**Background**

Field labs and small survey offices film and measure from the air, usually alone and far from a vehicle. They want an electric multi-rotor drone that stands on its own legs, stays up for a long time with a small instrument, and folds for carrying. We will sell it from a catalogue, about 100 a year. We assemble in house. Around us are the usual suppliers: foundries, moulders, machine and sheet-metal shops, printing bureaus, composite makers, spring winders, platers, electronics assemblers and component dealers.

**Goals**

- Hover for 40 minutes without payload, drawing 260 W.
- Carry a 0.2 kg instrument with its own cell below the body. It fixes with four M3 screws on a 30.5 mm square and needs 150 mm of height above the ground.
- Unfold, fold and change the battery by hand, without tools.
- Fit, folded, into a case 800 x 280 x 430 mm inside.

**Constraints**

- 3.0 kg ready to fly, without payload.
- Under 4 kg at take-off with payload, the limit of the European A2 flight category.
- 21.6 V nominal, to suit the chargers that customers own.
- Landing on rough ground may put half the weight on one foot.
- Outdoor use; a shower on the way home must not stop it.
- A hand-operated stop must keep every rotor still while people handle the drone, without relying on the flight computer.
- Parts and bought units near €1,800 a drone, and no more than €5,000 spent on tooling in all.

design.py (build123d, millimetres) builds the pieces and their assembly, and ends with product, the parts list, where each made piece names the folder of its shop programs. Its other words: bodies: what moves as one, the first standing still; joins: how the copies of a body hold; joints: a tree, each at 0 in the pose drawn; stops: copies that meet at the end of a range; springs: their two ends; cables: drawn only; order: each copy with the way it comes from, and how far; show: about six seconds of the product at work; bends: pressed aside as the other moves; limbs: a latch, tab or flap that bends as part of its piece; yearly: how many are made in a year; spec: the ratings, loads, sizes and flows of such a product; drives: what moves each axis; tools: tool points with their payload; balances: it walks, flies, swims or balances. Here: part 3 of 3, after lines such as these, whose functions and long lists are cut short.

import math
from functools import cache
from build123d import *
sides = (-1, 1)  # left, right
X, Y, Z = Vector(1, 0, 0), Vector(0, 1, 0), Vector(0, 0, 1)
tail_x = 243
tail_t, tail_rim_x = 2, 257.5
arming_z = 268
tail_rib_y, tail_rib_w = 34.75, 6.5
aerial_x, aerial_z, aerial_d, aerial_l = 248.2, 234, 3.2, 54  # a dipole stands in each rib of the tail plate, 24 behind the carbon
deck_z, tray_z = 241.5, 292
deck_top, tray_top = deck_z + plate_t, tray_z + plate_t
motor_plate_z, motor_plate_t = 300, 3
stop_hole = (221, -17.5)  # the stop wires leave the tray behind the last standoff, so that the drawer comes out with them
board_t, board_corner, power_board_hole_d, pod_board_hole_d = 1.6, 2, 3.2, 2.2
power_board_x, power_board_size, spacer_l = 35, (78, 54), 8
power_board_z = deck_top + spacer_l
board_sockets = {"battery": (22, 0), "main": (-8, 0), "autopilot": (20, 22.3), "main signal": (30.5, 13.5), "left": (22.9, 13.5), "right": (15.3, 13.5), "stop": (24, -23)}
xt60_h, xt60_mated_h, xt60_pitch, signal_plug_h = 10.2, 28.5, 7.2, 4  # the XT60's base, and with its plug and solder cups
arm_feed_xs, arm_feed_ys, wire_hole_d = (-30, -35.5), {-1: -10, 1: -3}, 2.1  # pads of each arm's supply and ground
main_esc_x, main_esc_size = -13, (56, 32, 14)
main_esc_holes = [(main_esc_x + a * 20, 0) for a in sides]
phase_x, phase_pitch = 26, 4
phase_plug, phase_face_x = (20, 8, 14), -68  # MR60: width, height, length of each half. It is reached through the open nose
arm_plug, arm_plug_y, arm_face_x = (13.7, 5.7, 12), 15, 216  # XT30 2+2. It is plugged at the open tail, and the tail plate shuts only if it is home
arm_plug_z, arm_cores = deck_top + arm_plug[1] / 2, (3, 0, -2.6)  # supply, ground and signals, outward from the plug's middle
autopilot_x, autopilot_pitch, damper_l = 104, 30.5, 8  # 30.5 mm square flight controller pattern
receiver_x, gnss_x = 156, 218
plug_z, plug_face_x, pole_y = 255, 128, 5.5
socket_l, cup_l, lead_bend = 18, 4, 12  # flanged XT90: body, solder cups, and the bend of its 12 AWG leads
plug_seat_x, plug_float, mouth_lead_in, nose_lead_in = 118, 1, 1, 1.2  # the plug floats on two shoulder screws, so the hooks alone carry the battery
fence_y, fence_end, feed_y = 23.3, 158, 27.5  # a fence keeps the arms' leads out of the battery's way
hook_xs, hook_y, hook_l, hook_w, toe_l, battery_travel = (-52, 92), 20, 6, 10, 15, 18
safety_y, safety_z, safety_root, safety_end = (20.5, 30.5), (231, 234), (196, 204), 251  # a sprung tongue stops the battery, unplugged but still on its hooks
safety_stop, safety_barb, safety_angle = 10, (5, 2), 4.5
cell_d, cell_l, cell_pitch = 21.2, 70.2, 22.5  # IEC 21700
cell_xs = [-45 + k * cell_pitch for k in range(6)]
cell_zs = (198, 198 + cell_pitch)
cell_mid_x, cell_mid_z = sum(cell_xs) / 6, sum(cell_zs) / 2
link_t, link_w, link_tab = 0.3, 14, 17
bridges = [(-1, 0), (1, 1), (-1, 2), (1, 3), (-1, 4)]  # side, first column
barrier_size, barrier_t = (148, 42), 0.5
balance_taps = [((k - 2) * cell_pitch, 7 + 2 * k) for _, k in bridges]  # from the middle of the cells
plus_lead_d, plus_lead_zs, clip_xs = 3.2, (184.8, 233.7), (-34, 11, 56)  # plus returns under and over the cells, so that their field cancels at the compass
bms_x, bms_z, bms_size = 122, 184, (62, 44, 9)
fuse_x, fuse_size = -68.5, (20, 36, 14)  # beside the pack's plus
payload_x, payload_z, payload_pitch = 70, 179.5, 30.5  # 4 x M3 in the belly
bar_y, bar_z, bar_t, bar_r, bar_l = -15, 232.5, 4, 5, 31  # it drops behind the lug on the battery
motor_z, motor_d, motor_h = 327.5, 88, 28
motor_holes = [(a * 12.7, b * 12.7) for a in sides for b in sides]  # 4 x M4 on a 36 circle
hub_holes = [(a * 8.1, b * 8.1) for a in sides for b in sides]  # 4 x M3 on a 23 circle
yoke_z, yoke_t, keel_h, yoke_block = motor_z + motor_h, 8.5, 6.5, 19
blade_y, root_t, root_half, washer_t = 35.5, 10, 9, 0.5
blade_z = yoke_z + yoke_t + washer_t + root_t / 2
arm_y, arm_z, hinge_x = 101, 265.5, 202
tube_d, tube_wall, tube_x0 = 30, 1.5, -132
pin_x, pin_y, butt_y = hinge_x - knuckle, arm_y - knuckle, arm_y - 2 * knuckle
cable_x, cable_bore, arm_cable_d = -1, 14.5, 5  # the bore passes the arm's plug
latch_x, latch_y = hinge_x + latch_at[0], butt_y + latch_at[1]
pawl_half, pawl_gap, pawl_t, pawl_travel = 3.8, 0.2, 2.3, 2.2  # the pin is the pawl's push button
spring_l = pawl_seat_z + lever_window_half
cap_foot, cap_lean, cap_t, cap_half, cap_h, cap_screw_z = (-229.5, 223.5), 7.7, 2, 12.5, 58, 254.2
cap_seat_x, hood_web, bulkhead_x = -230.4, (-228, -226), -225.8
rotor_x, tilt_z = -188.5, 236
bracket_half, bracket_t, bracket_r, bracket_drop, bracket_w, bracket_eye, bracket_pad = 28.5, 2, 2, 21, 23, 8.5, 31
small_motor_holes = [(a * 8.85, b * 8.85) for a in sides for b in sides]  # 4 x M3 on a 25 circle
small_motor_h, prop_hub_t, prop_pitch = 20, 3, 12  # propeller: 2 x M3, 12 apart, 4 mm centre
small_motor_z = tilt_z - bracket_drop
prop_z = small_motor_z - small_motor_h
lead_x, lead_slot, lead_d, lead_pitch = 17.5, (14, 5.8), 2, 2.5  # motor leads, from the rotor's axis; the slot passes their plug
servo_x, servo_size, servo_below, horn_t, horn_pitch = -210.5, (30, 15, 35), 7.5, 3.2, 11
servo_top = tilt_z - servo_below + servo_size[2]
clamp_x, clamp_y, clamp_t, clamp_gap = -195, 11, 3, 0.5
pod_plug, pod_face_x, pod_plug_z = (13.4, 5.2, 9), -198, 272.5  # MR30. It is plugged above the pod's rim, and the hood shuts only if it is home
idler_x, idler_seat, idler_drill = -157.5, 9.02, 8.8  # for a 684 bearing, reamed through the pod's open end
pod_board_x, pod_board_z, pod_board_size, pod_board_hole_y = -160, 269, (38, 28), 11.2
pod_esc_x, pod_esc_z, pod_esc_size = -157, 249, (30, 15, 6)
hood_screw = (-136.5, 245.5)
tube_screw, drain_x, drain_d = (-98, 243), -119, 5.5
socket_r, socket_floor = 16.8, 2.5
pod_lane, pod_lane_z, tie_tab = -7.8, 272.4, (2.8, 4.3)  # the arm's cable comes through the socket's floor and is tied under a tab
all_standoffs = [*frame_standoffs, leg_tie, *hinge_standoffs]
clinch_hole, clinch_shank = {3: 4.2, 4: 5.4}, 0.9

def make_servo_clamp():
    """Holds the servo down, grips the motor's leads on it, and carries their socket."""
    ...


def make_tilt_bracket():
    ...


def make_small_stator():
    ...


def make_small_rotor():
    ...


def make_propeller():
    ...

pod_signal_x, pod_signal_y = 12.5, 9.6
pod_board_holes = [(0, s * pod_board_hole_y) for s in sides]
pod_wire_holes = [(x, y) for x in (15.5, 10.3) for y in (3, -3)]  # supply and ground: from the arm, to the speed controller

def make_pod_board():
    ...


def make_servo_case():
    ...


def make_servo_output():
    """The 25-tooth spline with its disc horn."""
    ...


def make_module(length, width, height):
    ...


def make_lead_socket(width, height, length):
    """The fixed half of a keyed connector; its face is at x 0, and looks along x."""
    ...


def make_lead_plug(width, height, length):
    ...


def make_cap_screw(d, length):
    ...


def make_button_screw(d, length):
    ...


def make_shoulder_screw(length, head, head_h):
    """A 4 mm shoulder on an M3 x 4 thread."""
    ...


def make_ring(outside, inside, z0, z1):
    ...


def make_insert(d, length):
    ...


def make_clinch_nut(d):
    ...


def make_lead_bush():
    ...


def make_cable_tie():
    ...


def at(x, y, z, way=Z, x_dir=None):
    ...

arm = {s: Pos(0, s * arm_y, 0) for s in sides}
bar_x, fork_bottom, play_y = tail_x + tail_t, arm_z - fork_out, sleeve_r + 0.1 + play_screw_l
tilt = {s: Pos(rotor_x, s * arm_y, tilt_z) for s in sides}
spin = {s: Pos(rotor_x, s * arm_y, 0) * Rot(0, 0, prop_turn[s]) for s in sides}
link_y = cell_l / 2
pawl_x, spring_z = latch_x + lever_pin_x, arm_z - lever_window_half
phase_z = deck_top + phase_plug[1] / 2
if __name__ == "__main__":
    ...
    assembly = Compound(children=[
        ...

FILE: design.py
        *[arm[s] * at(cap_seat_x, 0, cap_screw_z, -X) * make_cap_screw(3, 10) for s in sides],  # Cap screw
        *[arm[s] * at(hood_screw[0], 0, hood_screw[1], -Z) * make_cap_screw(3, 40) for s in sides],  # Hood screw
        *[arm[s] * at(tube_screw[0], 0, tube_screw[1], -Z) * make_cap_screw(3, 12) for s in sides],  # Tube screw
        *[arm[s] * Pos(servo_x, 0, tilt_z) * make_servo_case() for s in sides],  # Servo case
        *[arm[s] * Pos(servo_x, 0, tilt_z) * make_servo_output() for s in sides],  # Servo output
        *[arm[s] * Pos(clamp_x, 0, servo_top) * make_servo_clamp() for s in sides],  # Servo clamp
        *[arm[s] * at(clamp_x, k * clamp_y, servo_top - clamp_gap) * make_insert(2.5, 5) for s in sides for k in sides],  # Clamp insert
        *[arm[s] * at(clamp_x, k * clamp_y, servo_top + clamp_t) * make_cap_screw(2.5, 8) for s in sides for k in sides],  # Clamp screw
        *[arm[s] * Pos(pod_esc_x, 0, pod_esc_z) * make_module(*pod_esc_size) for s in sides],  # Pod speed controller
        *[arm[s] * at(pod_face_x, 0, pod_plug_z, Z, -X) * make_lead_socket(*pod_plug) for s in sides],  # Pod socket
        *[arm[s] * at(pod_face_x, 0, pod_plug_z, Z, -X) * make_lead_plug(*pod_plug) for s in sides],  # Pod plug
        *[arm[s] * Pos(pod_board_x, 0, pod_board_z) * make_pod_board() for s in sides],  # Pod board
        *[arm[s] * at(pod_board_x + x, y, pod_board_z) * make_insert(2, 4) for s in sides for x, y in pod_board_holes],  # Pod board insert
        *[arm[s] * at(pod_board_x + x, y, pod_board_z + board_t) * make_cap_screw(2, 6) for s in sides for x, y in pod_board_holes],  # Pod board screw
        *[arm[s] * Pos(tube_x0 - socket_floor, pod_lane, pod_lane_z) * make_cable_tie() for s in sides],  # Cable tie
        *[arm[s] * at(idler_x, 0, tilt_z, X) * make_ring(9, 5.7, 0, 4) for s in sides],  # Idler outer ring
        *[arm[s] * at(idler_x, 0, tilt_z, X) * make_ring(5.6, 4, 0, 4) for s in sides],  # Idler inner ring
        *[tilt[s] * make_tilt_bracket() for s in sides],  # Tilt bracket
        *[tilt[s] * at(bracket_half - bracket_t + clinch_shank, 0, 0, X) * make_shoulder_screw(8, 6, 3) for s in sides],  # Idler pin
        *[tilt[s] * at(bracket_half - bracket_t, 0, 0, -X) * make_clinch_nut(3) for s in sides],  # Idler nut
        *[tilt[s] * Pos(lead_x, 0, bracket_t - bracket_drop) * make_lead_bush() for s in sides],  # Lead bush
        *[tilt[s] * at(-bracket_half, k * horn_pitch / 2, 0, -X) * make_cap_screw(2.5, 5) for s in sides for k in sides],  # Horn screw
        *[tilt[s] * Pos(0, 0, -bracket_drop) * make_small_stator() for s in sides],  # Small stator
        *[tilt[s] * at(x, y, bracket_t - bracket_drop) * make_button_screw(3, 5) for s in sides for x, y in small_motor_holes],  # Small motor screw
        *[spin[s] * Pos(0, 0, small_motor_z) * make_small_rotor() for s in sides],  # Small rotor
        *[spin[s] * Pos(0, 0, prop_z) * make_propeller() for s in sides],  # Propeller
        *[spin[s] * at(k * prop_pitch / 2, 0, prop_z - prop_hub_t, -Z) * make_button_screw(3, 8) for s in sides for k in sides],  # Propeller screw
    ])


# ---------------------------------------------------------------- product

def some(name, first, last=None):
    """Copies 1 to first, or first to last."""
    return [f"{name}-{k}" for k in (range(first, last + 1) if last else range(1, first + 1))]


def on_side(s, name, each=1):
    """The copies of one side; the left ones come first."""
    return some(name, 1 + each * (s > 0), each * (1 + (s > 0)))


def one(s, name):
    return on_side(s, name)[0]


def made(folder, material, finish):
    return {"folder": folder, "material": material, "finish": finish}


def carbon_piece(folder, stock):
    return {**made(folder, "phenolic laminate", carbon), "stock": stock}


def unit(name, finish, grams, threads=()):
    return {"bought": name, "finish": finish, "grams": grams, "threads": list(threads)}


def thread(d, start, way, length, male=False):
    return {"male": male, "d": d, "pitch": {2.5: 0.45, 3: 0.5, 4: 0.7, 8: 0.75}[d], "from": list(start), "to": list(Vector(start) + way * length)}


def black(name):
    return {"bought": name, "finish": "blackened steel"}


def bright(name):
    return {"bought": name, "finish": "stainless steel"}


def put(copies, way=None, travel=40, path=None):
    step = {"put": [copies] if isinstance(copies, str) else copies}
    if path:
        return {**step, "path": [list(v) for v in path]}
    return {**step, "from": list(way), "travel": travel} if way is not None else step


def group(name, *steps):
    return {"group": name, "steps": list(steps)}


def cable(d, finish, *through):
    return {"d": d, "finish": finish + " rubber", "through": [[body, list(point), list(way)] for body, point, way in through]}


word = {-1: "left", 1: "right"}
saddle = {-1: "Left saddle-1", 1: "Right saddle-1"}
nylon, orange, carbon, anodised = "#26272a plastic", "#d9530f plastic", "#2b2c2e plastic", "#1e1f21 anodised"
carbon_plate = "carbon-epoxy plate, twill, quasi-isotropic, E 45 GPa or more; no substitute"
carbon_tube = "carbon-epoxy tube, roll-wrapped, E 60 GPa or more; no substitute"
alloy, strong_alloy = "aluminium 6061-T6", "aluminium 7075-T6"
main_motor = "brushless outrunner motor 88 x 28, 36N42P, 120 rpm/V, 24 V 700 W"
small_motor = "brushless outrunner motor 44 x 20, 18N24P, 380 rpm/V, 24 V 250 W"
servo = "digital metal-gear servo 35 x 15 x 30 with disc horn, 6 V, 0.9 N m"
connector = "flanged XT90 2+2 anti-spark connector, two poles 90 A and two for signals"
arm_connector = "XT30 2+2 connector, two poles 15 A and two for signals"
phase_connector, pod_connector = "MR60 connector, three poles 30 A", "MR30 connector, three poles 15 A"

pieces = {
    "Front shell": made("front_shell", "PA12", nylon),
    "Rear shell": made("rear_shell", "PA12", nylon),
    "Tail plate": made("tail_plate", "PA12", nylon),
    "Battery bar": made("battery_bar", "PA12", nylon),
    "Side plate": carbon_piece("side_plate", carbon_plate),
    "Deck": carbon_piece("deck", carbon_plate),
    "Avionics tray": carbon_piece("avionics_tray", carbon_plate),
    "Motor plate": made("motor_plate", alloy, "aluminium"),
    "Standoff": made("standoff", alloy, "aluminium"),
    "Plug holder": made("plug_holder", "PA12", nylon),
    "Power board": made("power_board", "FR4", "green plastic"),
    "Fuselage leg": carbon_piece("fuselage_leg", carbon_plate),
    "Arm leg": carbon_piece("arm_leg", carbon_plate),
    "Foot": made("foot", "resin", "#8b8582 plastic"),
    "Battery case": made("battery_case", "PA12", orange),
    "Battery lid": made("battery_lid", "PA12", nylon),
    "Cell holder": made("cell_holder", "PA12", nylon),
    "Bridge link": made("bridge_link", "steel DC01", "nickel"),
    "End link": made("end_link", "steel DC01", "nickel"),
    "Motor spider": made("motor_spider", alloy, anodised),
    "Hub yoke": made("hub_yoke", alloy, anodised),
    "Hub plate": made("hub_plate", alloy, anodised),
    "Blade pivot": made("blade_pivot", "stainless steel 303", "stainless steel"),
    "Hinge base": made("hinge_base", strong_alloy, anodised),
    "Hinge sleeve": made("hinge_sleeve", strong_alloy, anodised),
    "Hinge bush": made("hinge_bush", "phosphor bronze", "bronze"),
    "Hinge pin": made("hinge_pin", "alloy steel 42CrMo4", "nickel"),
    "Latch lever": made("latch_lever", alloy, anodised),
    "Arm tube": carbon_piece("arm_tube", carbon_tube),
    "Left saddle": made("left_saddle", "PA12", nylon),
    "Right saddle": made("right_saddle", "PA12", nylon),
    "Pod body": made("pod_body", "PA12", nylon),
    "Pod hood": made("pod_hood", "PA12", nylon),
    "Pod cap": made("pod_cap", "PA12", nylon),
    "Servo clamp": made("servo_clamp", "PA12", nylon),
    "Pod board": made("pod_board", "FR4", "green plastic"),
    "Tilt bracket": made("tilt_bracket", "aluminium 5052-H32", "aluminium"),
    "Battery grip": made("battery_grip", "PA12", nylon),
    "Latch pawl": made("latch_pawl", strong_alloy, "#55585c anodised"),
    "Barrier sheet": {**made("barrier_sheet", "card", "card"), "stock": "fish paper, self-adhesive"},
    "Pawl spring": made("pawl_spring", "stainless steel 304", "stainless steel"),
    "Lever pin": made("lever_pin", "stainless steel 303", "stainless steel"),
    "Socket holder": made("socket_holder", "PA12", nylon),

    "Main stator": unit(main_motor, anodised, 150, [thread(4, (x, y, 0), Z, 7.4) for x, y in motor_holes]),
    "Main rotor": unit(main_motor, anodised, 95, [thread(3, (x, y, motor_h), -Z, 8.5) for x, y in hub_holes]),
    "Small stator": unit(small_motor, anodised, 40, [thread(3, (x, y, 0), -Z, 3) for x, y in small_motor_holes]),
    "Small rotor": unit(small_motor, anodised, 26, [thread(3, (s * prop_pitch / 2, 0, -small_motor_h), Z, 6) for s in sides]),
    "Main blade": unit("carbon folding propeller blade 31 x 19 inch", carbon, 42),
    "Propeller": unit("carbon propeller 13 x 4.4 inch", carbon, 12),
    "Servo case": unit(servo, "#8a1c22 paint", 34),
    "Servo output": unit(servo, "aluminium", 3, [thread(2.5, (rotor_x - bracket_half + bracket_t - servo_x, s * horn_pitch / 2, 0), X, horn_t) for s in sides]),
    "Main speed controller": unit("brushless speed controller 6S 25 V 60 A with current limit", "black paint", 55, [thread(3, (x - main_esc_x, y, 0), -Z, 6.5) for x, y in main_esc_holes]),
    "Pod speed controller": unit("brushless speed controller 6S 25 V 25 A with current limit", "#1d4f9c plastic", 8),
    "Autopilot": unit("flight controller 5 V with inertial unit and barometer, 30.5 mm holes", "#30343a plastic", 14),
    "Radio receiver": unit("2.4 GHz radio receiver and telemetry module 5 V with two U.FL sockets", "#30343a plastic", 6),
    "Aerial": unit("2.4 GHz sleeve dipole 3.2 x 54 on coax with U.FL plug", "black plastic", 1.2),
    "Satellite receiver": unit("GNSS receiver with compass 5 V", "#c9b79a plastic", 16),
    "Arming switch": unit("sealed latching panel push button M8, 30 V 1 A", "black paint", 4, [thread(8, (0, 0, 0), -Z, 14, True)]),
    "Switch nut": {"bought": "ISO4035 M8x0.75"},
    "Cell": {**unit("lithium-ion cell 21700, 3.6 V 5 Ah, 45 A", "#3f8f6b plastic", 69), "material": "steel DC01"},  # a nickel-plated steel can
    "Cell ring": {**unit("fish paper insulating ring for 21700 cells, self-adhesive", "card", 0.1), "material": "card"},
    "Protection board": unit("6S flight battery protection and balancing board 100 A with thermistor and SMBus, no cut-off on discharge", "#1d4f9c plastic", 32),
    "Fuse": unit("sealed in-line fuse 70 A 32 V", "black plastic", 12),
    "Battery plug": unit(connector + ", pin half", "#e2b714 plastic", 7),
    "Battery socket": unit(connector + ", socket half", "#e2b714 plastic", 8),
    "Arm socket": unit(arm_connector + ", socket half", "black plastic", 1.5),
    "Arm plug": unit(arm_connector + ", pin half", "black plastic", 1.5),
    "Motor socket": unit(phase_connector + ", socket half", "#e2b714 plastic", 3.5),
    "Motor plug": unit(phase_connector + ", pin half", "#e2b714 plastic", 3.5),
    "Pod socket": unit(pod_connector + ", socket half", "#e2b714 plastic", 1),
    "Pod plug": unit(pod_connector + ", pin half", "#e2b714 plastic", 1),
    "Leg spacer": {**unit("round spacer 8 x 4.2 x 17, aluminium", "aluminium", 1.7), "material": alloy},
    "Leg collar": {**unit("round spacer 7 x 4.2 x 2, aluminium", "aluminium", 0.13), "material": alloy},
    "Damper": {**unit("rubber vibration damper 8 x 8, M3 both ends", "black rubber", 1, [thread(3, (0, 0, 0), Z, 3.8), thread(3, (0, 0, damper_l), -Z, 3.8)])},
    "Board spacer": unit("hexagon spacer M3 x 8, aluminium", "aluminium", 0.4, [thread(3, (0, 0, 0), Z, spacer_l)]),
    "Grommet": {**unit("split cable grommet for a 14.5 bore and a 5 mm cable", "black rubber", 1.5), "material": "rubber EPDM"},
    "Lead bush": {**unit("split grommet for a 14 x 5.8 slot and three 2 mm leads", "black rubber", 0.3), "material": "rubber EPDM"},
    "Roof grommet": {**unit("split sealing grommet for a 22 x 9 slot and three 3.2 mm leads", "black rubber", 1), "material": "rubber EPDM"},
    "Cable tie": unit("cable tie 2.5 x 100", "black plastic", 0.1),
    "Blade washer": {**unit("PTFE washer 8 x 16 x 0.5", "#3a3a3a plastic", 0.2), "material": "PTFE"},
    "Idler pin": unit("shoulder screw 4 x 8, M3, hexagon socket", "stainless steel", 1.5, [thread(3, (0, 0, 0), -Z, 4, True)]),
    "Float screw": unit("shoulder screw 4 x 3, M3, with a low 8 mm head", "stainless steel", 1.2, [thread(3, (0, 0, 0), -Z, 4, True)]),
    "Sleeve pin": black("ISO2338 3x6"),
    "Saddle pin": {"bought": "ISO2338 3x16"},
    "Idler outer ring": {"bought": "BEARING 684"},
    "Idler inner ring": {"bought": "BEARING 684"},
    "Disc springs": {**unit("disc spring 8 x 3.2 x 0.5, seven nested", "blackened steel", 1.1), "material": "spring steel"},
    "Hinge buffer": {"bought": "FOOT 6x3"},
    "Battery buffer": {"bought": "FOOT 6x3"},
    "Tray buffer": {"bought": "FOOT 6x3"},
    "Latch ring": {"bought": "ORING 3x1.5"},
    "Blade ring": {"bought": "ORING 12x1.5"},
    "Bar ring": {"bought": "ORING 3x1.5"},
    "Bar nut": {"bought": "ISO10511 M3"},
    "Spider nut": {"bought": "CLINCH M4"},
    "Idler nut": {"bought": "CLINCH M3"},
    "Plug insert": {"bought": "INSERT M3x4"},
    "Float insert": {"bought": "INSERT M3x4"},
    "Holder insert": {"bought": "INSERT M3x4"},
    "Flange insert": {"bought": "INSERT M3x6"},
    "Hanger insert": {"bought": "INSERT M3x6"},
    "Tray insert": {"bought": "INSERT M3x4"},
    "Tail insert": {"bought": "INSERT M3x6"},
    "Leg insert": {"bought": "INSERT M4x7"},
    "Shell insert": {"bought": "INSERT M3x4"},
    "Payload insert": {"bought": "INSERT M3x4"},
    "Lid insert": {"bought": "INSERT M3x6"},
    "Latch insert": {"bought": "INSERT M3x6"},
    "Saddle insert": black("INSERT M3x3"),
    "Pod insert": {"bought": "INSERT M3x4"},
    "Clamp insert": {"bought": "INSERT M2.5x5"},
    "Pod board insert": {"bought": "INSERT M2x4"},
    # Every screw that has no lock nut is set with medium thread locker, for which there is no join
    "Frame screw": {"bought": "ISO7380 M4x10"},
    "Controller screw": {"bought": "ISO7380 M3x8"},
    "Board screw": {"bought": "ISO7380 M3x5"},
    "Plug screw": {"bought": "ISO7380 M3x6"},
    "Holder screw": {"bought": "ISO7380 M3x6"},
    "Flange screw": {"bought": "ISO7380 M3x8"},
    "Hanger screw": {"bought": "ISO7380 M3x8"},
    "Shell screw": {"bought": "ISO7380 M3x6"},
    "Damper screw": {"bought": "ISO7380 M3x5"},
    "Tail screw": black("ISO7380 M3x8"),
    "Tray screw": {"bought": "ISO7380 M3x6"},
    "Bar screw": black("ISO7380 M3x12"),
    "Leg screw": {"bought": "ISO4762 M4x12"},
    "Leg tie screw": {"bought": "ISO4762 M4x30"},
    "Lid screw": {"bought": "ISO7380 M3x8"},
    "Rear spider screw": black("ISO4762 M4x20"),
    "Front spider screw": {"bought": "ISO4762 M4x12"},
    "Main motor screw": black("ISO10642 M4x10"),
    "Hub screw": black("ISO10642 M3x30"),
    "Blade screw": black("ISO7380 M4x22"),
    "Hinge screw": bright("ISO4762 M4x35"),  # not magnetic: they lie under the compass
    "Friction screw": black("ISO7380 M3x10"),
    "Pawl screw": bright("ISO4026 M2x3"),
    "Upper play screw": bright("ISO4762 M3x4"),
    "Lower play screw": bright("ISO4026 M3x4"),
    "Latch bolt": bright("ISO4762 M3x50"),
    "Locating peg": bright("ISO4762 M4x6"),
    "Saddle screw": black("ISO10642 M3x10"),
    "Cap screw": black("ISO4762 M3x10"),
    "Hood screw": black("ISO4762 M3x40"),
    "Tube screw": black("ISO4762 M3x12"),
    "Clamp screw": {"bought": "ISO4762 M2.5x8"},
    "Pod board screw": {"bought": "ISO4762 M2x6"},
    "Horn screw": {"bought": "ISO4762 M2.5x5"},
    "Small motor screw": black("ISO7380 M3x5"),
    "Propeller screw": black("ISO7380 M3x8"),
}

cells_of = lambda first, count: some("Cell", 2 * first + 1, 2 * (first + count))
bodies = {
    "fuselage": ["Front shell-1"],
    "main rotor": ["Main rotor-1", "Hub yoke-1", "Hub plate-1", *some("Hub screw", 4), *some("Blade pivot", 2), *some("Blade washer", 4), *some("Blade ring", 2), *some("Blade screw", 2)],
    "battery": ["Battery case-1", "Battery grip-1", "Battery lid-1", *some("Lid insert", 6), *some("Lid screw", 6), *some("Cell holder", 2), *some("Cell", 12),
                *some("Cell ring", 12), *some("Bridge link", 5), *some("End link", 2), *some("Barrier sheet", 2), *some("Payload insert", 4),
                *some("Hanger insert", 6), *some("Hanger screw", 6), *some("Flange insert", 2), *some("Flange screw", 2),
                "Protection board-1", "Fuse-1", "Battery socket-1", "Battery buffer-1"],
    "battery bar": ["Battery bar-1"],
}
joins = [
    *[[c, "Motor plate-1", "press"] for c in some("Spider nut", 2)],
    *[[shelf, side, "glue"] for shelf in ("Deck-1", "Motor plate-1") for side in some("Side plate", 2)],  # epoxy, in the slots
    ["Bar nut-1", "Tail plate-1", "glue"], ["Battery grip-1", "Battery case-1", "glue"],
    *[[c, "Tail plate-1", "press"] for c in some("Tray insert", 2)],
    *[[c, "Plug holder-1", "press"] for c in some("Plug insert", 2) + some("Float insert", 2)],
    *[[c, "Socket holder-1", "press"] for c in some("Holder insert", 2)],
    *[[c, "Tail plate-1", "glue"] for c in some("Aerial", 2)],
    ["Roof grommet-1", "Front shell-1", "press"],  # the spider's feet get a bead of silicone in the roof, for which there is no join
    *[[c, "Front shell-1", "press"] for c in some("Leg insert", 6) + some("Shell insert", 2)],
    *[[c, "Front shell-1", "glue"] for c in some("Leg spacer", 2)],
    *[[c, "Rear shell-1", "press"] for c in some("Tail insert", 4) + some("Latch insert", 2) + some("Shell insert", 3, 6)],
    *[[c, "Battery case-1", "press"] for c in some("Lid insert", 6) + some("Payload insert", 4)],
    *[[c, "Battery lid-1", "press"] for c in some("Flange insert", 2)],
    *[[c, one(s, "Cell holder"), "press"] for s in sides for c in on_side(s, "Hanger insert", 3)],
    *[[c, "Battery case-1", "glue"] for c in some("Cell holder", 2)],  # bedded in their seats
    ["Motor socket-1", "Deck-1", "glue"],
    *[[plug, socket, "press"] for plug, socket in zip(some("Arm plug", 2) + ["Motor plug-1"], some("Arm socket", 2) + ["Motor socket-1"])],
    *[[c, "Avionics tray-1", "glue"] for c in ("Radio receiver-1", "Satellite receiver-1", *some("Tray buffer", 2))],  # adhesive tape, which peels off
    *[[c, "Battery case-1", "glue"] for c in ("Protection board-1", "Fuse-1", "Battery buffer-1")],  # adhesive tape
    *[[c, h, "glue"] for c in some("Cell", 12) for h in some("Cell holder", 2)],
    *[[f"Bridge link-{n + 1}", c, "weld"] for n, (_, k) in enumerate(bridges) for c in cells_of(k, 2)],  # spot welds
    *[[f"End link-{n + 1}", c, "weld"] for n, k in enumerate((0, 5)) for c in cells_of(k, 1)],
    *[[ring, c, "glue"] for ring, c in zip(some("Cell ring", 12), some("Cell", 12))],
    *[[one(s, "Barrier sheet"), f"Bridge link-{n + 1}", "glue"] for n, (s, _) in enumerate(bridges)],
    *[[foot, leg, "glue"] for foot, leg in zip(some("Foot", 4), some("Fuselage leg", 2) + some("Arm leg", 2))],
]
joints = [
    {"name": "main rotor", "type": "hinge", "on": "fuselage", "moves": "main rotor", "at": [0, 0, yoke_z], "axis": [0, 0, -1], "after": {"left blade": 90, "right blade": 90}},
    {"name": "battery", "type": "slide", "on": "fuselage", "moves": "battery", "at": [cell_mid_x, 0, deck_z], "axis": [1, 0, 0], "range": [0, battery_travel],
     "after": {"battery bar": 90, "battery catch": safety_angle}, "holds_by": ["Battery bar-1", "Battery buffer-1"]},  # at the end of its slide it is lowered off its hooks
    {"name": "battery bar", "type": "hinge", "on": "fuselage", "moves": "battery bar", "at": [bar_x, bar_y, bar_z], "axis": [1, 0, 0], "range": [0, 90],
     "holds_by": ["Bar ring-1", "Battery bar-1"]},
]
limbs = [{"name": "battery catch", "of": "Battery case-1", "at": [safety_root[1], sum(safety_y) / 2, sum(safety_z) / 2], "axis": [0, 1, 0], "range": [0, safety_angle],
          "box": [[safety_root[1] + 1.5, safety_y[0] - 1, safety_z[0] - 0.5], [safety_end + 1, safety_y[1] + 1, safety_z[1] + safety_barb[1] + 1]]}]
springs = []
stops = [
    *[{"joint": "battery", "at": end, "between": ["Battery lid-1", "Deck-1"]} for end in (0, battery_travel)],
    *[{"joint": "battery bar", "at": end, "between": ["Battery bar-1", "Tail plate-1"]} for end in (0, 90)],
]
arm_range = [-8, 90]  # from where the pod meets the fuselage to where the sleeve's butt meets its base
drives = [{"joint": "main rotor", "by": ["Main stator-1", "Main rotor-1"], "rated": 1.2, "peak": 2.0, "speed": 13200}]  # 2200 rpm gives 47 N and asks 1.75 N m

for s in sides:
    w = word[s]
    bodies |= {
        f"{w} arm": [saddle[s], f"Foot-{3 + (s > 0)}", *(c for name, each in (
            ("Hinge sleeve", 1), ("Hinge bush", 2), ("Locating peg", 1), ("Sleeve pin", 2), ("Saddle pin", 1), ("Arm tube", 1), ("Arm leg", 1), ("Saddle insert", 3),
            ("Saddle screw", 3), ("Pod body", 1), ("Pod hood", 1), ("Pod cap", 1), ("Pod insert", 3), ("Cap screw", 1), ("Hood screw", 1), ("Tube screw", 1), ("Servo case", 1),
            ("Servo clamp", 1), ("Clamp insert", 2), ("Clamp screw", 2), ("Pod speed controller", 1), ("Pod board", 1), ("Pod board insert", 2), ("Pod board screw", 2),
            ("Pod socket", 1), ("Pod plug", 1), ("Cable tie", 1), ("Idler outer ring", 1)) for c in on_side(s, name, each))],
        f"{w} tilt": [c for name, each in (("Tilt bracket", 1), ("Servo output", 1), ("Horn screw", 2), ("Idler pin", 1), ("Idler nut", 1), ("Idler inner ring", 1),
                                           ("Small stator", 1), ("Small motor screw", 4), ("Lead bush", 1)) for c in on_side(s, name, each)],
        f"{w} rotor": [one(s, "Small rotor"), one(s, "Propeller"), *on_side(s, "Propeller screw", 2)],
        f"{w} blade": [one(s, "Main blade")],
        f"{w} latch": [one(s, "Latch lever"), one(s, "Pawl spring")],
        f"{w} pawl": [one(s, "Latch pawl"), one(s, "Lever pin"), one(s, "Pawl screw")],
    }
    joins += [
        *[[one(s, c), one(s, "Arm tube"), "glue"] for c in ("Hinge sleeve", "Pod body")], [saddle[s], one(s, "Arm tube"), "glue"],
        [one(s, "Pod speed controller"), one(s, "Pod body"), "glue"], [one(s, "Hinge buffer"), one(s, "Hinge base"), "glue"],  # adhesive tape
        *[[c, one(s, "Hinge sleeve"), "glue"] for c in on_side(s, "Hinge bush", 2)],  # clamped onto the eye's faces while the glue sets
        *[[c, one(s, "Hinge sleeve"), "press"] for c in on_side(s, "Sleeve pin", 2)], [one(s, "Saddle pin"), saddle[s], "glue"],
        *[[c, saddle[s], "press"] for c in on_side(s, "Saddle insert", 3)],
        *[[c, one(s, "Pod body"), "press"] for c in (*on_side(s, "Pod insert", 3)[:2], *on_side(s, "Clamp insert", 2), *on_side(s, "Pod board insert", 2))],
        [one(s, "Idler outer ring"), one(s, "Pod body"), "glue"], [one(s, "Lead bush"), one(s, "Tilt bracket"), "press"],
        [on_side(s, "Pod insert", 3)[2], one(s, "Pod hood"), "press"],
        [one(s, "Idler nut"), one(s, "Tilt bracket"), "press"], [one(s, "Cable tie"), one(s, "Pod body"), "tie"],
        [one(s, "Grommet"), one(s, "Hinge base"), "press"],
        [one(s, "Pod socket"), one(s, "Servo clamp"), "glue"], [one(s, "Pod plug"), one(s, "Pod socket"), "press"],
    ]
    spread = {"left arm": 90, "right arm": 90}
    joints += [
        {"name": f"{w} blade", "type": "hinge", "on": "main rotor", "moves": f"{w} blade", "at": [0, s * blade_y, blade_z], "axis": [0, 0, s], "range": [0, 180],
         "holds_by": [on_side(s, "Blade washer", 2)[1], one(s, "Main blade")]},
        {"name": f"{w} arm", "type": "hinge", "on": "fuselage", "moves": f"{w} arm", "at": [pin_x, s * pin_y, arm_z], "axis": [0, 0, -s], "range": arm_range,
         "holds_by": [on_side(s, "Hinge bush", 2)[0], one(s, "Hinge base")]},
        {"name": f"{w} latch", "type": "hinge", "on": "fuselage", "moves": f"{w} latch", "at": [latch_x, s * latch_y, arm_z], "axis": [0, 0, s], "range": [0, 90],
         "after": {f"{w} arm": 90, f"{w} pawl": pawl_travel}, "holds_by": [one(s, "Latch pawl"), one(s, "Hinge sleeve")]},
        {"name": f"{w} pawl", "type": "slide", "on": f"{w} latch", "moves": f"{w} pawl", "at": [pawl_x, s * latch_y, arm_z], "axis": [0, 0, -1], "range": [0, pawl_travel]},
        {"name": f"{w} tilt", "type": "hinge", "on": f"{w} arm", "moves": f"{w} tilt", "at": [rotor_x, s * arm_y, tilt_z], "axis": [-s, 0, 0], "range": [-30, 30], "after": spread},
        {"name": f"{w} rotor", "type": "hinge", "on": f"{w} tilt", "moves": f"{w} rotor", "at": [rotor_x, s * arm_y, prop_z], "axis": [0, 0, -1], "after": spread},
    ]
    stops += [
        *[{"joint": f"{w} blade", "at": end, "between": [one(s, "Main blade"), "Hub yoke-1"]} for end in (0, 180)],
        {"joint": f"{w} arm", "at": arm_range[0], "between": [one(s, "Pod hood"), "Front shell-1"]},
        {"joint": f"{w} arm", "at": arm_range[1], "between": [one(s, "Hinge sleeve"), one(s, "Hinge base")]},
        {"joint": f"{w} latch", "at": 0, "between": [one(s, "Latch lever"), "Rear shell-1"]},
        {"joint": f"{w} latch", "at": 90, "between": [one(s, "Latch lever"), one(s, "Hinge base")]},
        *[{"joint": f"{w} pawl", "at": end, "between": [one(s, "Latch pawl"), one(s, "Latch lever")]} for end in (0, pawl_travel)],
    ]
    springs += [{"copy": one(s, "Pawl spring"), "from": [f"{w} latch", [pawl_x, s * latch_y, spring_z]], "to": [f"{w} pawl", [pawl_x, s * latch_y, spring_z + spring_l]]}]
    drives += [
        {"joint": f"{w} tilt", "by": [one(s, "Servo case"), one(s, "Servo output")], "rated": 0.35, "peak": 0.9, "speed": 500},
        {"joint": f"{w} rotor", "by": [one(s, "Small stator"), one(s, "Small rotor")], "rated": 0.15, "peak": 0.25, "speed": 39000},
    ]

# Rails
#   21.6 V (18 to 25.2), 13 A in hover, 49 A peak: 6S2P cells, good for 90 A > welded links > 70 A fuse > two 14 AWG > 100 A protection board > XT90 > 12 AWG >
#     XT60 on the power board > its shunts > its stop switch, two P-channel MOSFETs > the three drives.
#     The protection board cuts off charging only. On discharge it reports cell voltages, current and temperature by SMBus, through the connector's signal contacts,
#     to the autopilot, which warns, returns and lands. Only a short circuit, by the fuse, opens the supply.
#   5 V, 3 A: converter on the power board, ahead of the stop switch > autopilot > radio receiver and satellite receiver.
#   6 V, 3 A: one converter on each pod board, for that pod's servo alone.
# Drives and inputs
#   Each controller limits its current to its motor's peak, in a throttle step too.
#   Main motor, 26 A peak: three 14 AWG phases (MR60) from the 60 A controller, fed by two 12 AWG leads (XT60) and a signal lead from the power board.
#   Small motors, 10 A peak each: three 18 AWG phases (MR30) from the 25 A controller, fed by two 16 AWG leads and a signal lead from the pod board.
#     The plug passes bracket and pod floor. The servo's clamp grips the leads, so the tilt does not pull on it.
#   Servos, 2.5 A at stall: three cores from the pod board.
#   Each arm cable has 16 AWG supply and ground, behind a 15 A fuse on the power board, and the motor and servo signals. Its plug (XT30 2+2) passes pod, tube and hinge.
#     The signals run pin to pin from the power board through that plug to the pod board: 1 servo, 2 motor. Slack turns in the tube take up the fold.
#   Ten-core lead from power board to autopilot: 5 V, ground, current, voltage and five drive signals. It, the stop wires and the SMBus lead each have a loop
#     that lets the tray be drawn out.
#   Radio receiver: a coax to each of the two dipoles in the tail plate, and its serial lead to the autopilot.
#   The motors have no brake or encoder.
# Stop
#   The arming switch, latched in, shorts the MOSFETs' gates and cuts all drives; the autopilot has no part in that. Nothing else does: a broken stop wire leaves them on.
#   The radio reaches only the autopilot. A lost link starts its failsafe (hold, return, land), and the pilot's kill switch stops the motors through it.
#   The switch is latched in while the battery is changed and the blades are spread; the pilot arms by radio, from outside the rotors.
F, B = "fuselage", "battery"
power_top, tray_unit_z = power_board_z + board_t, tray_top + damper_l + 4
pod_top, loop_z, fuse_top = pod_board_z + board_t, tray_z - 9, bms_z + fuse_size[2]
bms_top, esc_bottom, esc_rear = bms_z + bms_size[2], motor_plate_z - main_esc_size[2], main_esc_x + main_esc_size[0] / 2
poles, cores = ((-1, "red"), (1, "black")), ((-1, "red"), (0, "grey"), (1, "black"))
main_x, cups_x, balance_y = power_board_x + board_sockets["main"][0], plug_face_x + socket_l + cup_l, link_y + link_t + barrier_t + 0.9

pod_esc_top, grip_z = pod_esc_z + pod_esc_size[2], servo_top + lead_d / 2
motor_lead_way = [  # x, z and heading: a bow behind the plug, back under the servo's clamp, and down behind the servo
    (-217.5, 276.7, -X), (-223.6, 270.6, -Z), (-217.5, grip_z, X), (-181.3, grip_z, X), (-174.8, 258, -Z), (-174.8, 247, -Z)]


def socket_at(name, along=0):
    x, y = board_sockets[name]
    return F, (power_board_x + x + along, y, power_top + signal_plug_h), Z


def slack_at(k):
    """The arm's cable winds four times round its tube; k counts quarter turns."""
    r, a = 10 * math.sin(k * math.pi / 16), k * math.pi / 2
    return Vector(160 - 14 * k, r * math.cos(a), arm_z + r * math.sin(a))


def feed_run(s, z, v):
    """A lead runs aft outside the fence, and down under the standoffs to an arm's socket."""
    y = s * (arm_plug_y + v)
    return (F, (plug_seat_x - 9, s * feed_y, z), X), (F, (fence_end + 4, s * feed_y, z), X), (F, (196, y, arm_plug_z), X), (F, (arm_face_x - arm_plug[2], y, arm_plug_z), X)


def drawer_loop(s, out):
    """A lead runs aft under the tray and back, on one side, and comes up ahead of it."""
    far, near = s * (22 + out), s * (2 - out)
    return (F, (76, far, loop_z), X), (F, (158, far, loop_z), X), (F, (168 + out, s * 12, loop_z), -s * Y), (F, (158, near, loop_z), -X), (F, (80, near, loop_z), -X), (F, (72, near, tray_z - 1), Z)


cables = [
    *[cable(4, colour, (F, (plug_face_x - 24, s * pole_y, plug_z), -X), (F, (power_board_x + power_board_size[0] / 2 - 1, s * xt60_pitch / 2, power_top + 4), -X)) for s, colour in poles],
    *[cable(4, colour, *[(F, (main_x, s * xt60_pitch / 2, power_top + h), Z) for h in (xt60_h, xt60_mated_h)], (F, (main_x + lead_bend, s * 2.5, 293.5), X),
            (F, (main_x + 2 * lead_bend, s * 14.5, 291), s * Y), (F, (main_x + lead_bend, s * 26.5, 291), -X), (F, (esc_rear, s * 14, 292), -X)) for s, colour in poles],  # slack for the plug's stroke
    cable(1.5, "white", socket_at("main signal"), (F, (56, 12, 267), -X), (F, (20, 12, 276), -X), (F, (10, 12, esc_bottom), Z)),
    *[cable(3.2, "black", (F, (-30, k * phase_pitch, esc_bottom), -Z), (F, (-32, k * phase_pitch, 265), -Z), (F, (phase_face_x + phase_plug[2], k * 6, phase_z), -X)) for k in (-1, 0, 1)],
    *[cable(3.2, "black", (F, (phase_x, k * phase_pitch, motor_z), -Z), (F, (phase_x, k * phase_pitch, 315.2), -Z), (F, (phase_x - 10, k * phase_pitch, 305.2), -X),
            (F, (4, k * phase_pitch, 307), -X), (F, (-38, k * phase_pitch, 307), -X), (F, (-80, k * phase_pitch, 283), (-0.8, 0, -0.6)), (F, (-95, k * 5, 260), -Z),
            (F, (phase_face_x - phase_plug[2], k * 6, phase_z), X)) for k in (-1, 0, 1)],
    *[cable(d, colour, socket_at("autopilot", 4 * k), *drawer_loop(1, -2.2 * k - 2), (F, (autopilot_x - 19, 4 + 2.2 * k, tray_unit_z), X))
      for k, d, colour in ((-1, 1.2, "red"), (0, 2.5, "grey"), (1, 1.2, "black"))],
    *[cable(1.2, colour, (F, (gnss_x - 14, 1.3 * k, tray_top + 4), -X), (F, (receiver_x + 9, 1.3 * k, tray_unit_z), -X), (F, (autopilot_x + 19, 1.3 * k, tray_unit_z), -X)) for k, colour in cores],
    *[cable(1.2, colour, (F, (receiver_x - 9, 1.3 * k + 6, tray_top + 4), -X), (F, (autopilot_x + 19, 1.3 * k + 6, tray_unit_z), -X)) for k, colour in cores],
    *[cable(1.13, "black", (F, (receiver_x + 9, s * 10, tray_top + 3), X), (F, (195, s * 24, tray_top + 2), X), (F, (228, s * 29, tray_top + 1), (1, 0.5 * s, 0)),
            (F, (aerial_x - 4, s * tail_rib_y, aerial_z + aerial_l + 4), X), (F, (aerial_x, s * tail_rib_y, aerial_z + aerial_l), -Z)) for s in sides],  # coax
    *[cable(1.2, "yellow", socket_at("stop", -0.7 * k), *drawer_loop(-1, 0.7 * k - 1.7), (F, (79, 0.7 * k - 3.7, tray_top + 3), X), (F, (120, 0.7 * k - 3.7, tray_top + 3), X),
            *[(F, (x, stop_hole[1] + 0.7 * k, tray_top + 4.5), X) for x in (receiver_x - 12, stop_hole[0] - 4.5)],
            *[(F, (stop_hole[0], stop_hole[1] + 0.7 * k, z), -Z) for z in (tray_top, tray_z - 2)],
            (F, (stop_hole[0], 1.75 * k, arming_z + 5), -Z), (F, (tail_x + tail_t - 19, 1.75 * k, arming_z), X)) for k in sides],
    cable(1.5, "blue", (F, (plug_face_x - 20, 0, plug_z), -X), (F, (70, -3, 267), (-1, -0.3, 0.2)), (F, (61, -11, 275), (0, -0.5, 1)), *drawer_loop(-1, -4.2),
          (F, (autopilot_x - 19, -6.2, tray_unit_z), X)),  # SMBus
    cable(1.5, "blue", (B, (plug_face_x + socket_l, 0, plug_z), X), (B, (plug_face_x + socket_l + 6, 0, plug_z - 6), -Z), (B, (bms_x + 18, 0, bms_top), -Z)),
    cable(4, "red", (B, (cell_xs[0] - link_tab + 2, link_y, 214), (-0.3, -1, 0)), (B, (fuse_x, 12, fuse_top), -Z)),
    cable(plus_lead_d, "red", (B, (fuse_x, -10, fuse_top), Z), (B, (fuse_x, -3, 222), Z), (B, (-56, 0, plus_lead_zs[1]), X), (B, (76, 0, plus_lead_zs[1]), X),
          (B, (94, 0, 216), -Z), (B, (94, 0, bms_top), -Z)),
    cable(plus_lead_d, "red", (B, (fuse_x + fuse_size[0] / 2, -5, bms_z + 2), X), (B, (-40, 0, plus_lead_zs[0]), X), (B, (76, 0, plus_lead_zs[0]), X),
          (B, (bms_x - bms_size[0] / 2, 0, bms_z + 3), X)),
    cable(4, "black", (B, (cell_xs[-1] + link_tab - 2, link_y, cell_mid_z), -Y), (B, (89, 15, 207), (0.5, -1, -0.4)), (B, (95, 5, bms_top), -Z)),
    *[cable(4, colour, (B, (cups_x, s * 2.2, bms_top), Z), (B, (cups_x + lead_bend, s * 2.2, 225), Z), (B, (cups_x + lead_bend, s * 3, plug_z - lead_bend), Z),
            (B, (cups_x, s * pole_y, plug_z), -X)) for s, colour in poles],
    *[cable(1, "white", (B, (cell_mid_x + x, s * (link_y + link_t), cell_mid_z + z), (1, s, 0)), (B, (cell_mid_x + x + 6, s * balance_y, cell_mid_z + z), X),
            (B, (87, s * balance_y, cell_mid_z + z), X), (B, (110, s * 27, 211 + k), (1, -0.5 * s, -0.3)), (B, (132 + 2 * k, s * 18, bms_top), -Z))
      for (s, k), (x, z) in zip(bridges, balance_taps)],  # balance leads
    cable(1.2, "white", (B, (cell_xs[-1] + cell_d / 2, -8, cell_zs[0]), X), (B, (bms_x - 28, -8, bms_top), -Z)),  # thermistor
]

for s in sides:
    A, T, y, w = f"{word[s]} arm", f"{word[s]} tilt", s * arm_y, word[s]
    lane, sheath_x, plug_end = y + pod_lane, tube_x0 - socket_floor - 4, arm_face_x + arm_plug[2]
    slack = [(A, slack_at(k) + y * Y, slack_at(k + 0.5) - slack_at(k - 0.5)) for k in range(17)]
    cables += [
        *[cable(2.4, colour, (F, (power_board_x + x, arm_feed_ys[s], power_top), Z), (F, (20, s * 13, z), (1, 0.4 * s, 0)), (F, (40, s * 18, z), X), (F, (72, s * 18, z), X),
                *feed_run(s, z, v)) for x, z, v, colour in zip(arm_feed_xs, (261, 264), arm_cores, ("red", "black"))],
        cable(1.5, "white", socket_at(w), (F, (66, s * 9, 265 + s), X), *feed_run(s, 266.5, arm_cores[2])),
        *[cable(d, colour, (F, (plug_end, s * (arm_plug_y + v), arm_plug_z), X), (F, (plug_end + (arm_z - arm_plug_z) / 2, s * (arm_plug_y + v), (arm_z + arm_plug_z) / 2), Z),
                (F, (plug_end, s * (arm_plug_y + v), arm_z), -X), (F, (arm_face_x, s * (arm_plug_y + v / 3), arm_z), -X))
          for v, d, colour in zip(arm_cores, (2.4, 2.4, 1.5), ("red", "black", "white"))],  # the arm cable's bare cores: their bow lets the plug be drawn
        cable(arm_cable_d, "black", (F, (arm_face_x, s * arm_plug_y, arm_z), -X), (F, (hinge_x + cable_x, s * 31, arm_z), s * Y),
              (F, (hinge_x + cable_x, s * butt_y, arm_z), s * Y), (A, (pin_x - 2, y, arm_z), -X), *slack,
              (A, (tube_screw[0], lane, pod_lane_z), -X), (A, (sheath_x, lane, pod_lane_z), -X)),
        *[cable(2.4, colour, (A, (sheath_x, lane + 1, pod_lane_z + rise), (-1, 0.6, 0)), (A, (pod_board_x + u, y + v, pod_top + 1), (0.7 * rise - 1, 1.5, -rise - 0.3)))
          for (u, v), rise, colour in zip(pod_wire_holes[:2], (1.5, 0), ("red", "black"))],
        cable(1.2, "white", (A, (sheath_x, lane - 1.5, pod_lane_z), (-1, 0, 0.6)), (A, (pod_board_x + pod_signal_x, y - pod_signal_y, pod_top + signal_plug_h), (-1, 0, -0.3))),
        *[cable(2.4, colour, (A, (pod_board_x + u, y + v, pod_board_z), -Z), (A, (pod_board_x + u, y + v, pod_esc_top), -Z))
          for (u, v), colour in zip(pod_wire_holes[2:], ("red", "black"))],
        *[cable(1, colour, (A, (pod_board_x + pod_signal_x + 0.6 * k, y + pod_signal_y, pod_top + signal_plug_h), Z), (A, (-143, y + pod_signal_y + 0.6 * k, pod_top + 8.5), X),
                (A, (-138.5, y + 8 + 0.6 * k, pod_board_z), -Z), (A, (-145, y + 5 + 0.6 * k, pod_esc_top), -Z)) for k, colour in ((-1, "white"), (1, "black"))],  # throttle
        *[cable(1.2, colour, (A, (pod_board_x - 15, y + 2.5 * k, pod_top + 7), Z), (A, (pod_board_x - 20, y - 2 + 2 * k, pod_top + 11), (-1, -0.5, 0)),
                (A, (servo_x + 24.5 - 1.3 * k, y - 6, pod_top + 4), -Z), (A, (servo_x + 24.5 - 1.3 * k, y - 6, servo_top), -Z)) for k, colour in ((1, "brown"), (0, "red"), (-1, "orange"))],
        *[cable(lead_d, "black", (A, (pod_esc_x - 13, y + k * lead_pitch, pod_esc_top), Z), (A, (pod_board_x - 19.3, y + 3 * k, 267.4), (-1, 0, 1)),
                (A, (pod_face_x + pod_plug[2], y + 3.4 * k, pod_plug_z), -X)) for k in (-1, 0, 1)],
        *[cable(lead_d, "black", (A, (pod_face_x - pod_plug[2], y + 3.4 * k, pod_plug_z), -X),
                *[(A, (x, y + k * lead_pitch, z), way) for x, z, way in motor_lead_way],
                *[(T, (rotor_x + lead_x, y + k * lead_pitch, z), -Z) for z in (small_motor_z + bracket_t + 1, small_motor_z - 6)]) for k in (-1, 0, 1)],
    ]


def arm_steps(s):
    w, mine = word[s], lambda name, each=1: on_side(s, name, each)
    return [
        group(f"{w} drive", put(mine("Tilt bracket")), put(mine("Idler nut"), -X, 10), put(mine("Small stator") + mine("Small rotor"), -Z), put(mine("Small motor screw", 4), Z), put(mine("Lead bush"), Z, 10)),
        group(f"{w} pod", put(mine("Pod body")), put(mine("Pod insert", 3)[:1], -X, 20), put(mine("Pod insert", 3)[1:2], -Z, 20),
              put(mine("Clamp insert", 2) + mine("Pod board insert", 2), Z), put(mine("Idler outer ring") + mine("Idler inner ring"), path=[-5.6 * X, -30 * Z]),
              put(mine("Servo case") + mine("Servo output"), Z, 60), put(f"@{w} drive", -Z, 50),  # the motor's plug goes up through the floor first
              put(mine("Idler pin"), path=[23 * X, -30 * Z]), put(mine("Horn screw", 2), -X, 25), put(mine("Pod speed controller"), Z, 50),
              put(mine("Servo clamp"), Z), put(mine("Clamp screw", 2), Z), put(mine("Pod socket"), Z, 15), put(mine("Pod plug"), -X, 10)),
        group(f"{w} hood", put(mine("Pod hood")), put(mine("Pod insert", 3)[2:], -Z)),
        group(f"{w} sleeve", put(mine("Hinge sleeve")), put(mine("Hinge bush", 2)[:1], -Z, 25), put(mine("Hinge bush", 2)[1:], Z, 25), put(mine("Locating peg"), X, 20)),
        group(f"{w} saddle", put(saddle[s]), put(mine("Saddle insert", 3), s * Y, 20)),
        group(f"{w} arm", put(mine("Arm tube")), put(f"@{w} saddle", X, 260), put(mine("Saddle pin"), -Z, 60), put(mine("Arm leg"), (0.5, 0, -0.87), 70), put(mine("Saddle screw", 3), -s * Y, 25),
              put(f"Foot-{3 + (s > 0)}", (-0.6, 0, -0.8), 25), put(f"@{w} sleeve", X, 50), *[put(c, k * Z, 15) for k, c in zip(sides, mine("Sleeve pin", 2))],
              put(f"@{w} pod", -X, 60), put(mine("Tube screw"), -Z, 25), put(mine("Pod board"), Z), put(mine("Pod board screw", 2), Z),  # its cable is fed down the tube, plug first
              {"put": mine("Cable tie"), "in_place": "tied"}, put(f"@{w} hood", Z, 50), put(mine("Hood screw"), -Z, 55), put(mine("Pod cap"), -X, 30), put(mine("Cap screw"), -X, 30)),
        put(mine("Arm plug"), X, 35), put(mine("Grommet"), s * Y, 45),
        put(f"@{w} arm", s * Y, 60), put(mine("Hinge pin"), Z, 40), put(mine("Disc springs"), -Z, 15), put(mine("Friction screw"), -Z, 20),
        put(mine("Upper play screw"), Z, 20), put(mine("Lower play screw"), -Z, 20),
    ]


def hinge_steps(s):
    w, mine = word[s], lambda name, each=1: on_side(s, name, each)
    return [
        put(mine("Fuselage leg"), (0.7, 0, -0.7), 90), put(mine("Leg collar", 4), s * Y, 15), put(mine("Leg screw", 3) + mine("Leg tie screw"), s * Y),
        put(mine("Foot"), (-0.6, 0, -0.8), 25),
        group(f"{w} base", put(mine("Hinge base")), put(mine("Hinge buffer"), s * Y, 40)),
        put(f"@{w} base", s * Y, 45), put(mine("Hinge screw", 4), s * Y, 70),
    ]


def latch_steps(s):
    w, mine = word[s], lambda name, each=1: on_side(s, name, each)
    return [
        group(f"{w} pawl", put(mine("Latch pawl")), put(mine("Pawl spring"), -Z, 15)),
        group(f"{w} lever", put(mine("Latch lever")), put(f"@{w} pawl", s * Y, 15), put(mine("Lever pin"), Z, 30), put(mine("Pawl screw"), s * Y, 10),
              *[put(c, k * Z, 10) for k, c in zip(sides, mine("Latch ring", 2))]),
        put(f"@{w} lever", s * Y, 40), put(mine("Latch bolt"), Z, 70),
    ]


order = [
    put("Side plate-1"), put(some("Standoff", len(all_standoffs)), Y, 20), put(some("Frame screw", 2), -Y, 20),
    group("plug", put("Plug holder-1"), put(some("Plug insert", 2), -Z, 15), put(some("Float insert", 2), X, 15), put("Battery plug-1", X, 30), put(some("Float screw", 2), X, 20)),
    group("sockets", put("Socket holder-1"), put(some("Holder insert", 2) + some("Arm socket", 2), -Z, 15)),
    group("deck", put("Deck-1"), put(some("Board spacer", 4), Z, 15), put(some("Board screw", 4), -Z, 15), put("Power board-1", Z, 15), put(some("Board screw", 5, 8), Z, 15),
          put("@plug", Z, 20), put("@sockets", Z, 20), put(some("Plug screw", 2) + some("Holder screw", 2), -Z, 15), put("Motor socket-1", Z, 15)),
    group("tray", put("Avionics tray-1"), put(some("Damper", 4), Z, 15), put(some("Damper screw", 4), -Z, 15), put("Autopilot-1", Z, 15), put(some("Damper screw", 5, 8), Z, 15),
          put(["Radio receiver-1", "Satellite receiver-1", *some("Tray buffer", 2)], Z, 20)),
    group("motor plate", put("Motor plate-1"), put(some("Spider nut", 2), -Z, 15), put("Main speed controller-1", -Z, 20), put(some("Controller screw", 2), Z, 20)),
    put("@deck", Y, 80), put("@motor plate", Y, 80), put("Side plate-2", Y, 20), put(some("Frame screw", 3, 4), Y, 20),  # the boards are plugged up now, through the open frame
    group("rear shell", put("Rear shell-1"), put(some("Latch insert", 2) + some("Shell insert", 3, 6), -Z, 70), put(some("Tail insert", 4), X, 20)),
    group("main motor", put("Motor spider-1"), put(["Main stator-1", "Main rotor-1"], Z, 20), put(some("Main motor screw", 4), -Z, 40)),
    group("front shell", put("Front shell-1"), put(some("Shell insert", 2), -Z, 30),
          *[put(on_side(s, "Leg insert", 3) + on_side(s, "Leg spacer"), path=[-20 * s * Y, -80 * Z]) for s in sides],
          put("Roof grommet-1", Z, 10), put("@main motor", Z, 30)),  # the motor's plug goes through the roof first, and the grommet round its leads
    put("@rear shell", Z, 130), put("@front shell", Z, 130),
    put(some("Shell screw", 6), -Z, 60), put(some("Rear spider screw", 2), Z, 70), put(some("Front spider screw", 2), -Z, 110), put("Motor plug-1", path=[-10 * X, -80 * Z]),
    *hinge_steps(-1), *hinge_steps(1), *arm_steps(-1), *arm_steps(1),
    group("tail", put("Tail plate-1"), put(some("Aerial", 2), -X, 15), put("Arming switch-1", X, 30), put("Switch nut-1", -X, 25), put("Bar nut-1", -X, 20), put(some("Tray insert", 2), -Z, 15),
          put("@tray", -X, 30), put(some("Tray screw", 2), -Z, 12)),
    put("@tail", X, 190), put(some("Tail screw", 4), X, 30), *latch_steps(-1), *latch_steps(1),
    *[group(f"{word[s]} holder", put(one(s, "Cell holder")), put(on_side(s, "Hanger insert", 3), Z, 15)) for s in sides],
    group("cells", put("@left holder"), put(some("Cell", 12), Y, 30), put("@right holder", Y, 25),
          *[put([c for k in range(s < 0, len(cell_xs), 2) for c in some("Cell ring", 2 * k + 1, 2 * k + 2)], s * Y, 10) for s in sides],
          *[put(f"Bridge link-{n + 1}", s * Y, 10) for n, (s, _) in enumerate(bridges)], put(some("End link", 2), Y, 10), *[put(one(s, "Barrier sheet"), s * Y, 10) for s in sides]),
    group("lid", put("Battery lid-1"), put(some("Flange insert", 2), -X, 15), put("Battery socket-1", -X, 30), put(some("Flange screw", 2), -X, 20)),
    group("battery", put("Battery case-1"), put(some("Lid insert", 6), Z, 15), put(some("Payload insert", 4), -Z, 15), put(["Protection board-1", "Fuse-1"], Z, 70), put("@cells", Z, 70),
          put("@lid", Z, 20), put(some("Lid screw", 6) + some("Hanger screw", 6), Z, 30), put("Battery grip-1", X, 20), put("Battery buffer-1", X, 15)),
    put("@battery", path=[battery_travel * X, -100 * Z]),
    put("Battery bar-1", path=[9 * Z, 20 * X]), put("Bar ring-1", X, 20), put("Bar screw-1", X, 30),
    put("Hub yoke-1", Z, 20), put(some("Blade pivot", 2), Z, 25), put(["Blade washer-1", "Blade washer-3"], Z, 25), put(some("Main blade", 2), Z, 30),
    put(["Blade washer-2", "Blade washer-4"], Z, 15), put(some("Blade ring", 2), Z, 15), put("Hub plate-1", Z, 15), put(some("Hub screw", 4) + some("Blade screw", 2), Z, 40),
    put(some("Propeller", 2), -Z, 30), put(some("Propeller screw", 4), -Z, 20),
]

pair = lambda name, left, right: {f"left {name}": left, f"right {name}": right}
turns = lambda k: {"main rotor": 360 * k, **pair("rotor", 720 * k, 720 * k)}

product = {
    "name": "Folding three-rotor drone",
    "yearly": 100,
    "balances": True,
    "pieces": pieces,
    "bodies": bodies,
    "joins": joins,
    "joints": joints,
    "stops": stops,
    "drives": drives,
    "limbs": limbs,
    "springs": springs,
    "bends": [["Battery buffer-1", "Battery bar-1"], *[[one(s, "Hinge buffer"), one(s, "Locating peg")] for s in sides]],
    "tools": [{"on": "Battery case-1", "at": [payload_x, 0, payload_z], "payload_kg": 0.2}],  # a camera with its own cell, screwed to the belly
    "cables": cables,
    "order": order,
    "show": [
        {"move": {**pair("arm", 90, 90), **pair("pawl", pawl_travel, pawl_travel)}, "seconds": 1.5},
        {"move": {**pair("latch", 90, 90), **pair("blade", 90, 90)}, "seconds": 1},
        {"move": pair("pawl", 0, 0), "seconds": 0.2},
        {"move": {**turns(1), **pair("tilt", 10, 10)}, "seconds": 1, "steady": True},
        {"move": {**turns(2), **pair("tilt", 30, 30)}, "seconds": 0.8, "steady": True},
        {"move": {**turns(4), **pair("tilt", -30, -30)}, "seconds": 1.4, "steady": True},
        {"move": {**turns(5), **pair("tilt", 0, 0)}, "seconds": 0.8, "steady": True},
    ],
    "spec": {
        "grams": 3000,
        "volts": 21.6, "watts": 260, "run_hours": 0.67,
        "loads": [{"on": "Hub yoke-1", "newtons": 45, "way": [0, 0, 1]},
                  *[{"on": one(s, "Tilt bracket"), "newtons": 12, "way": [0, 0, 1]} for s in sides]],
    },
}
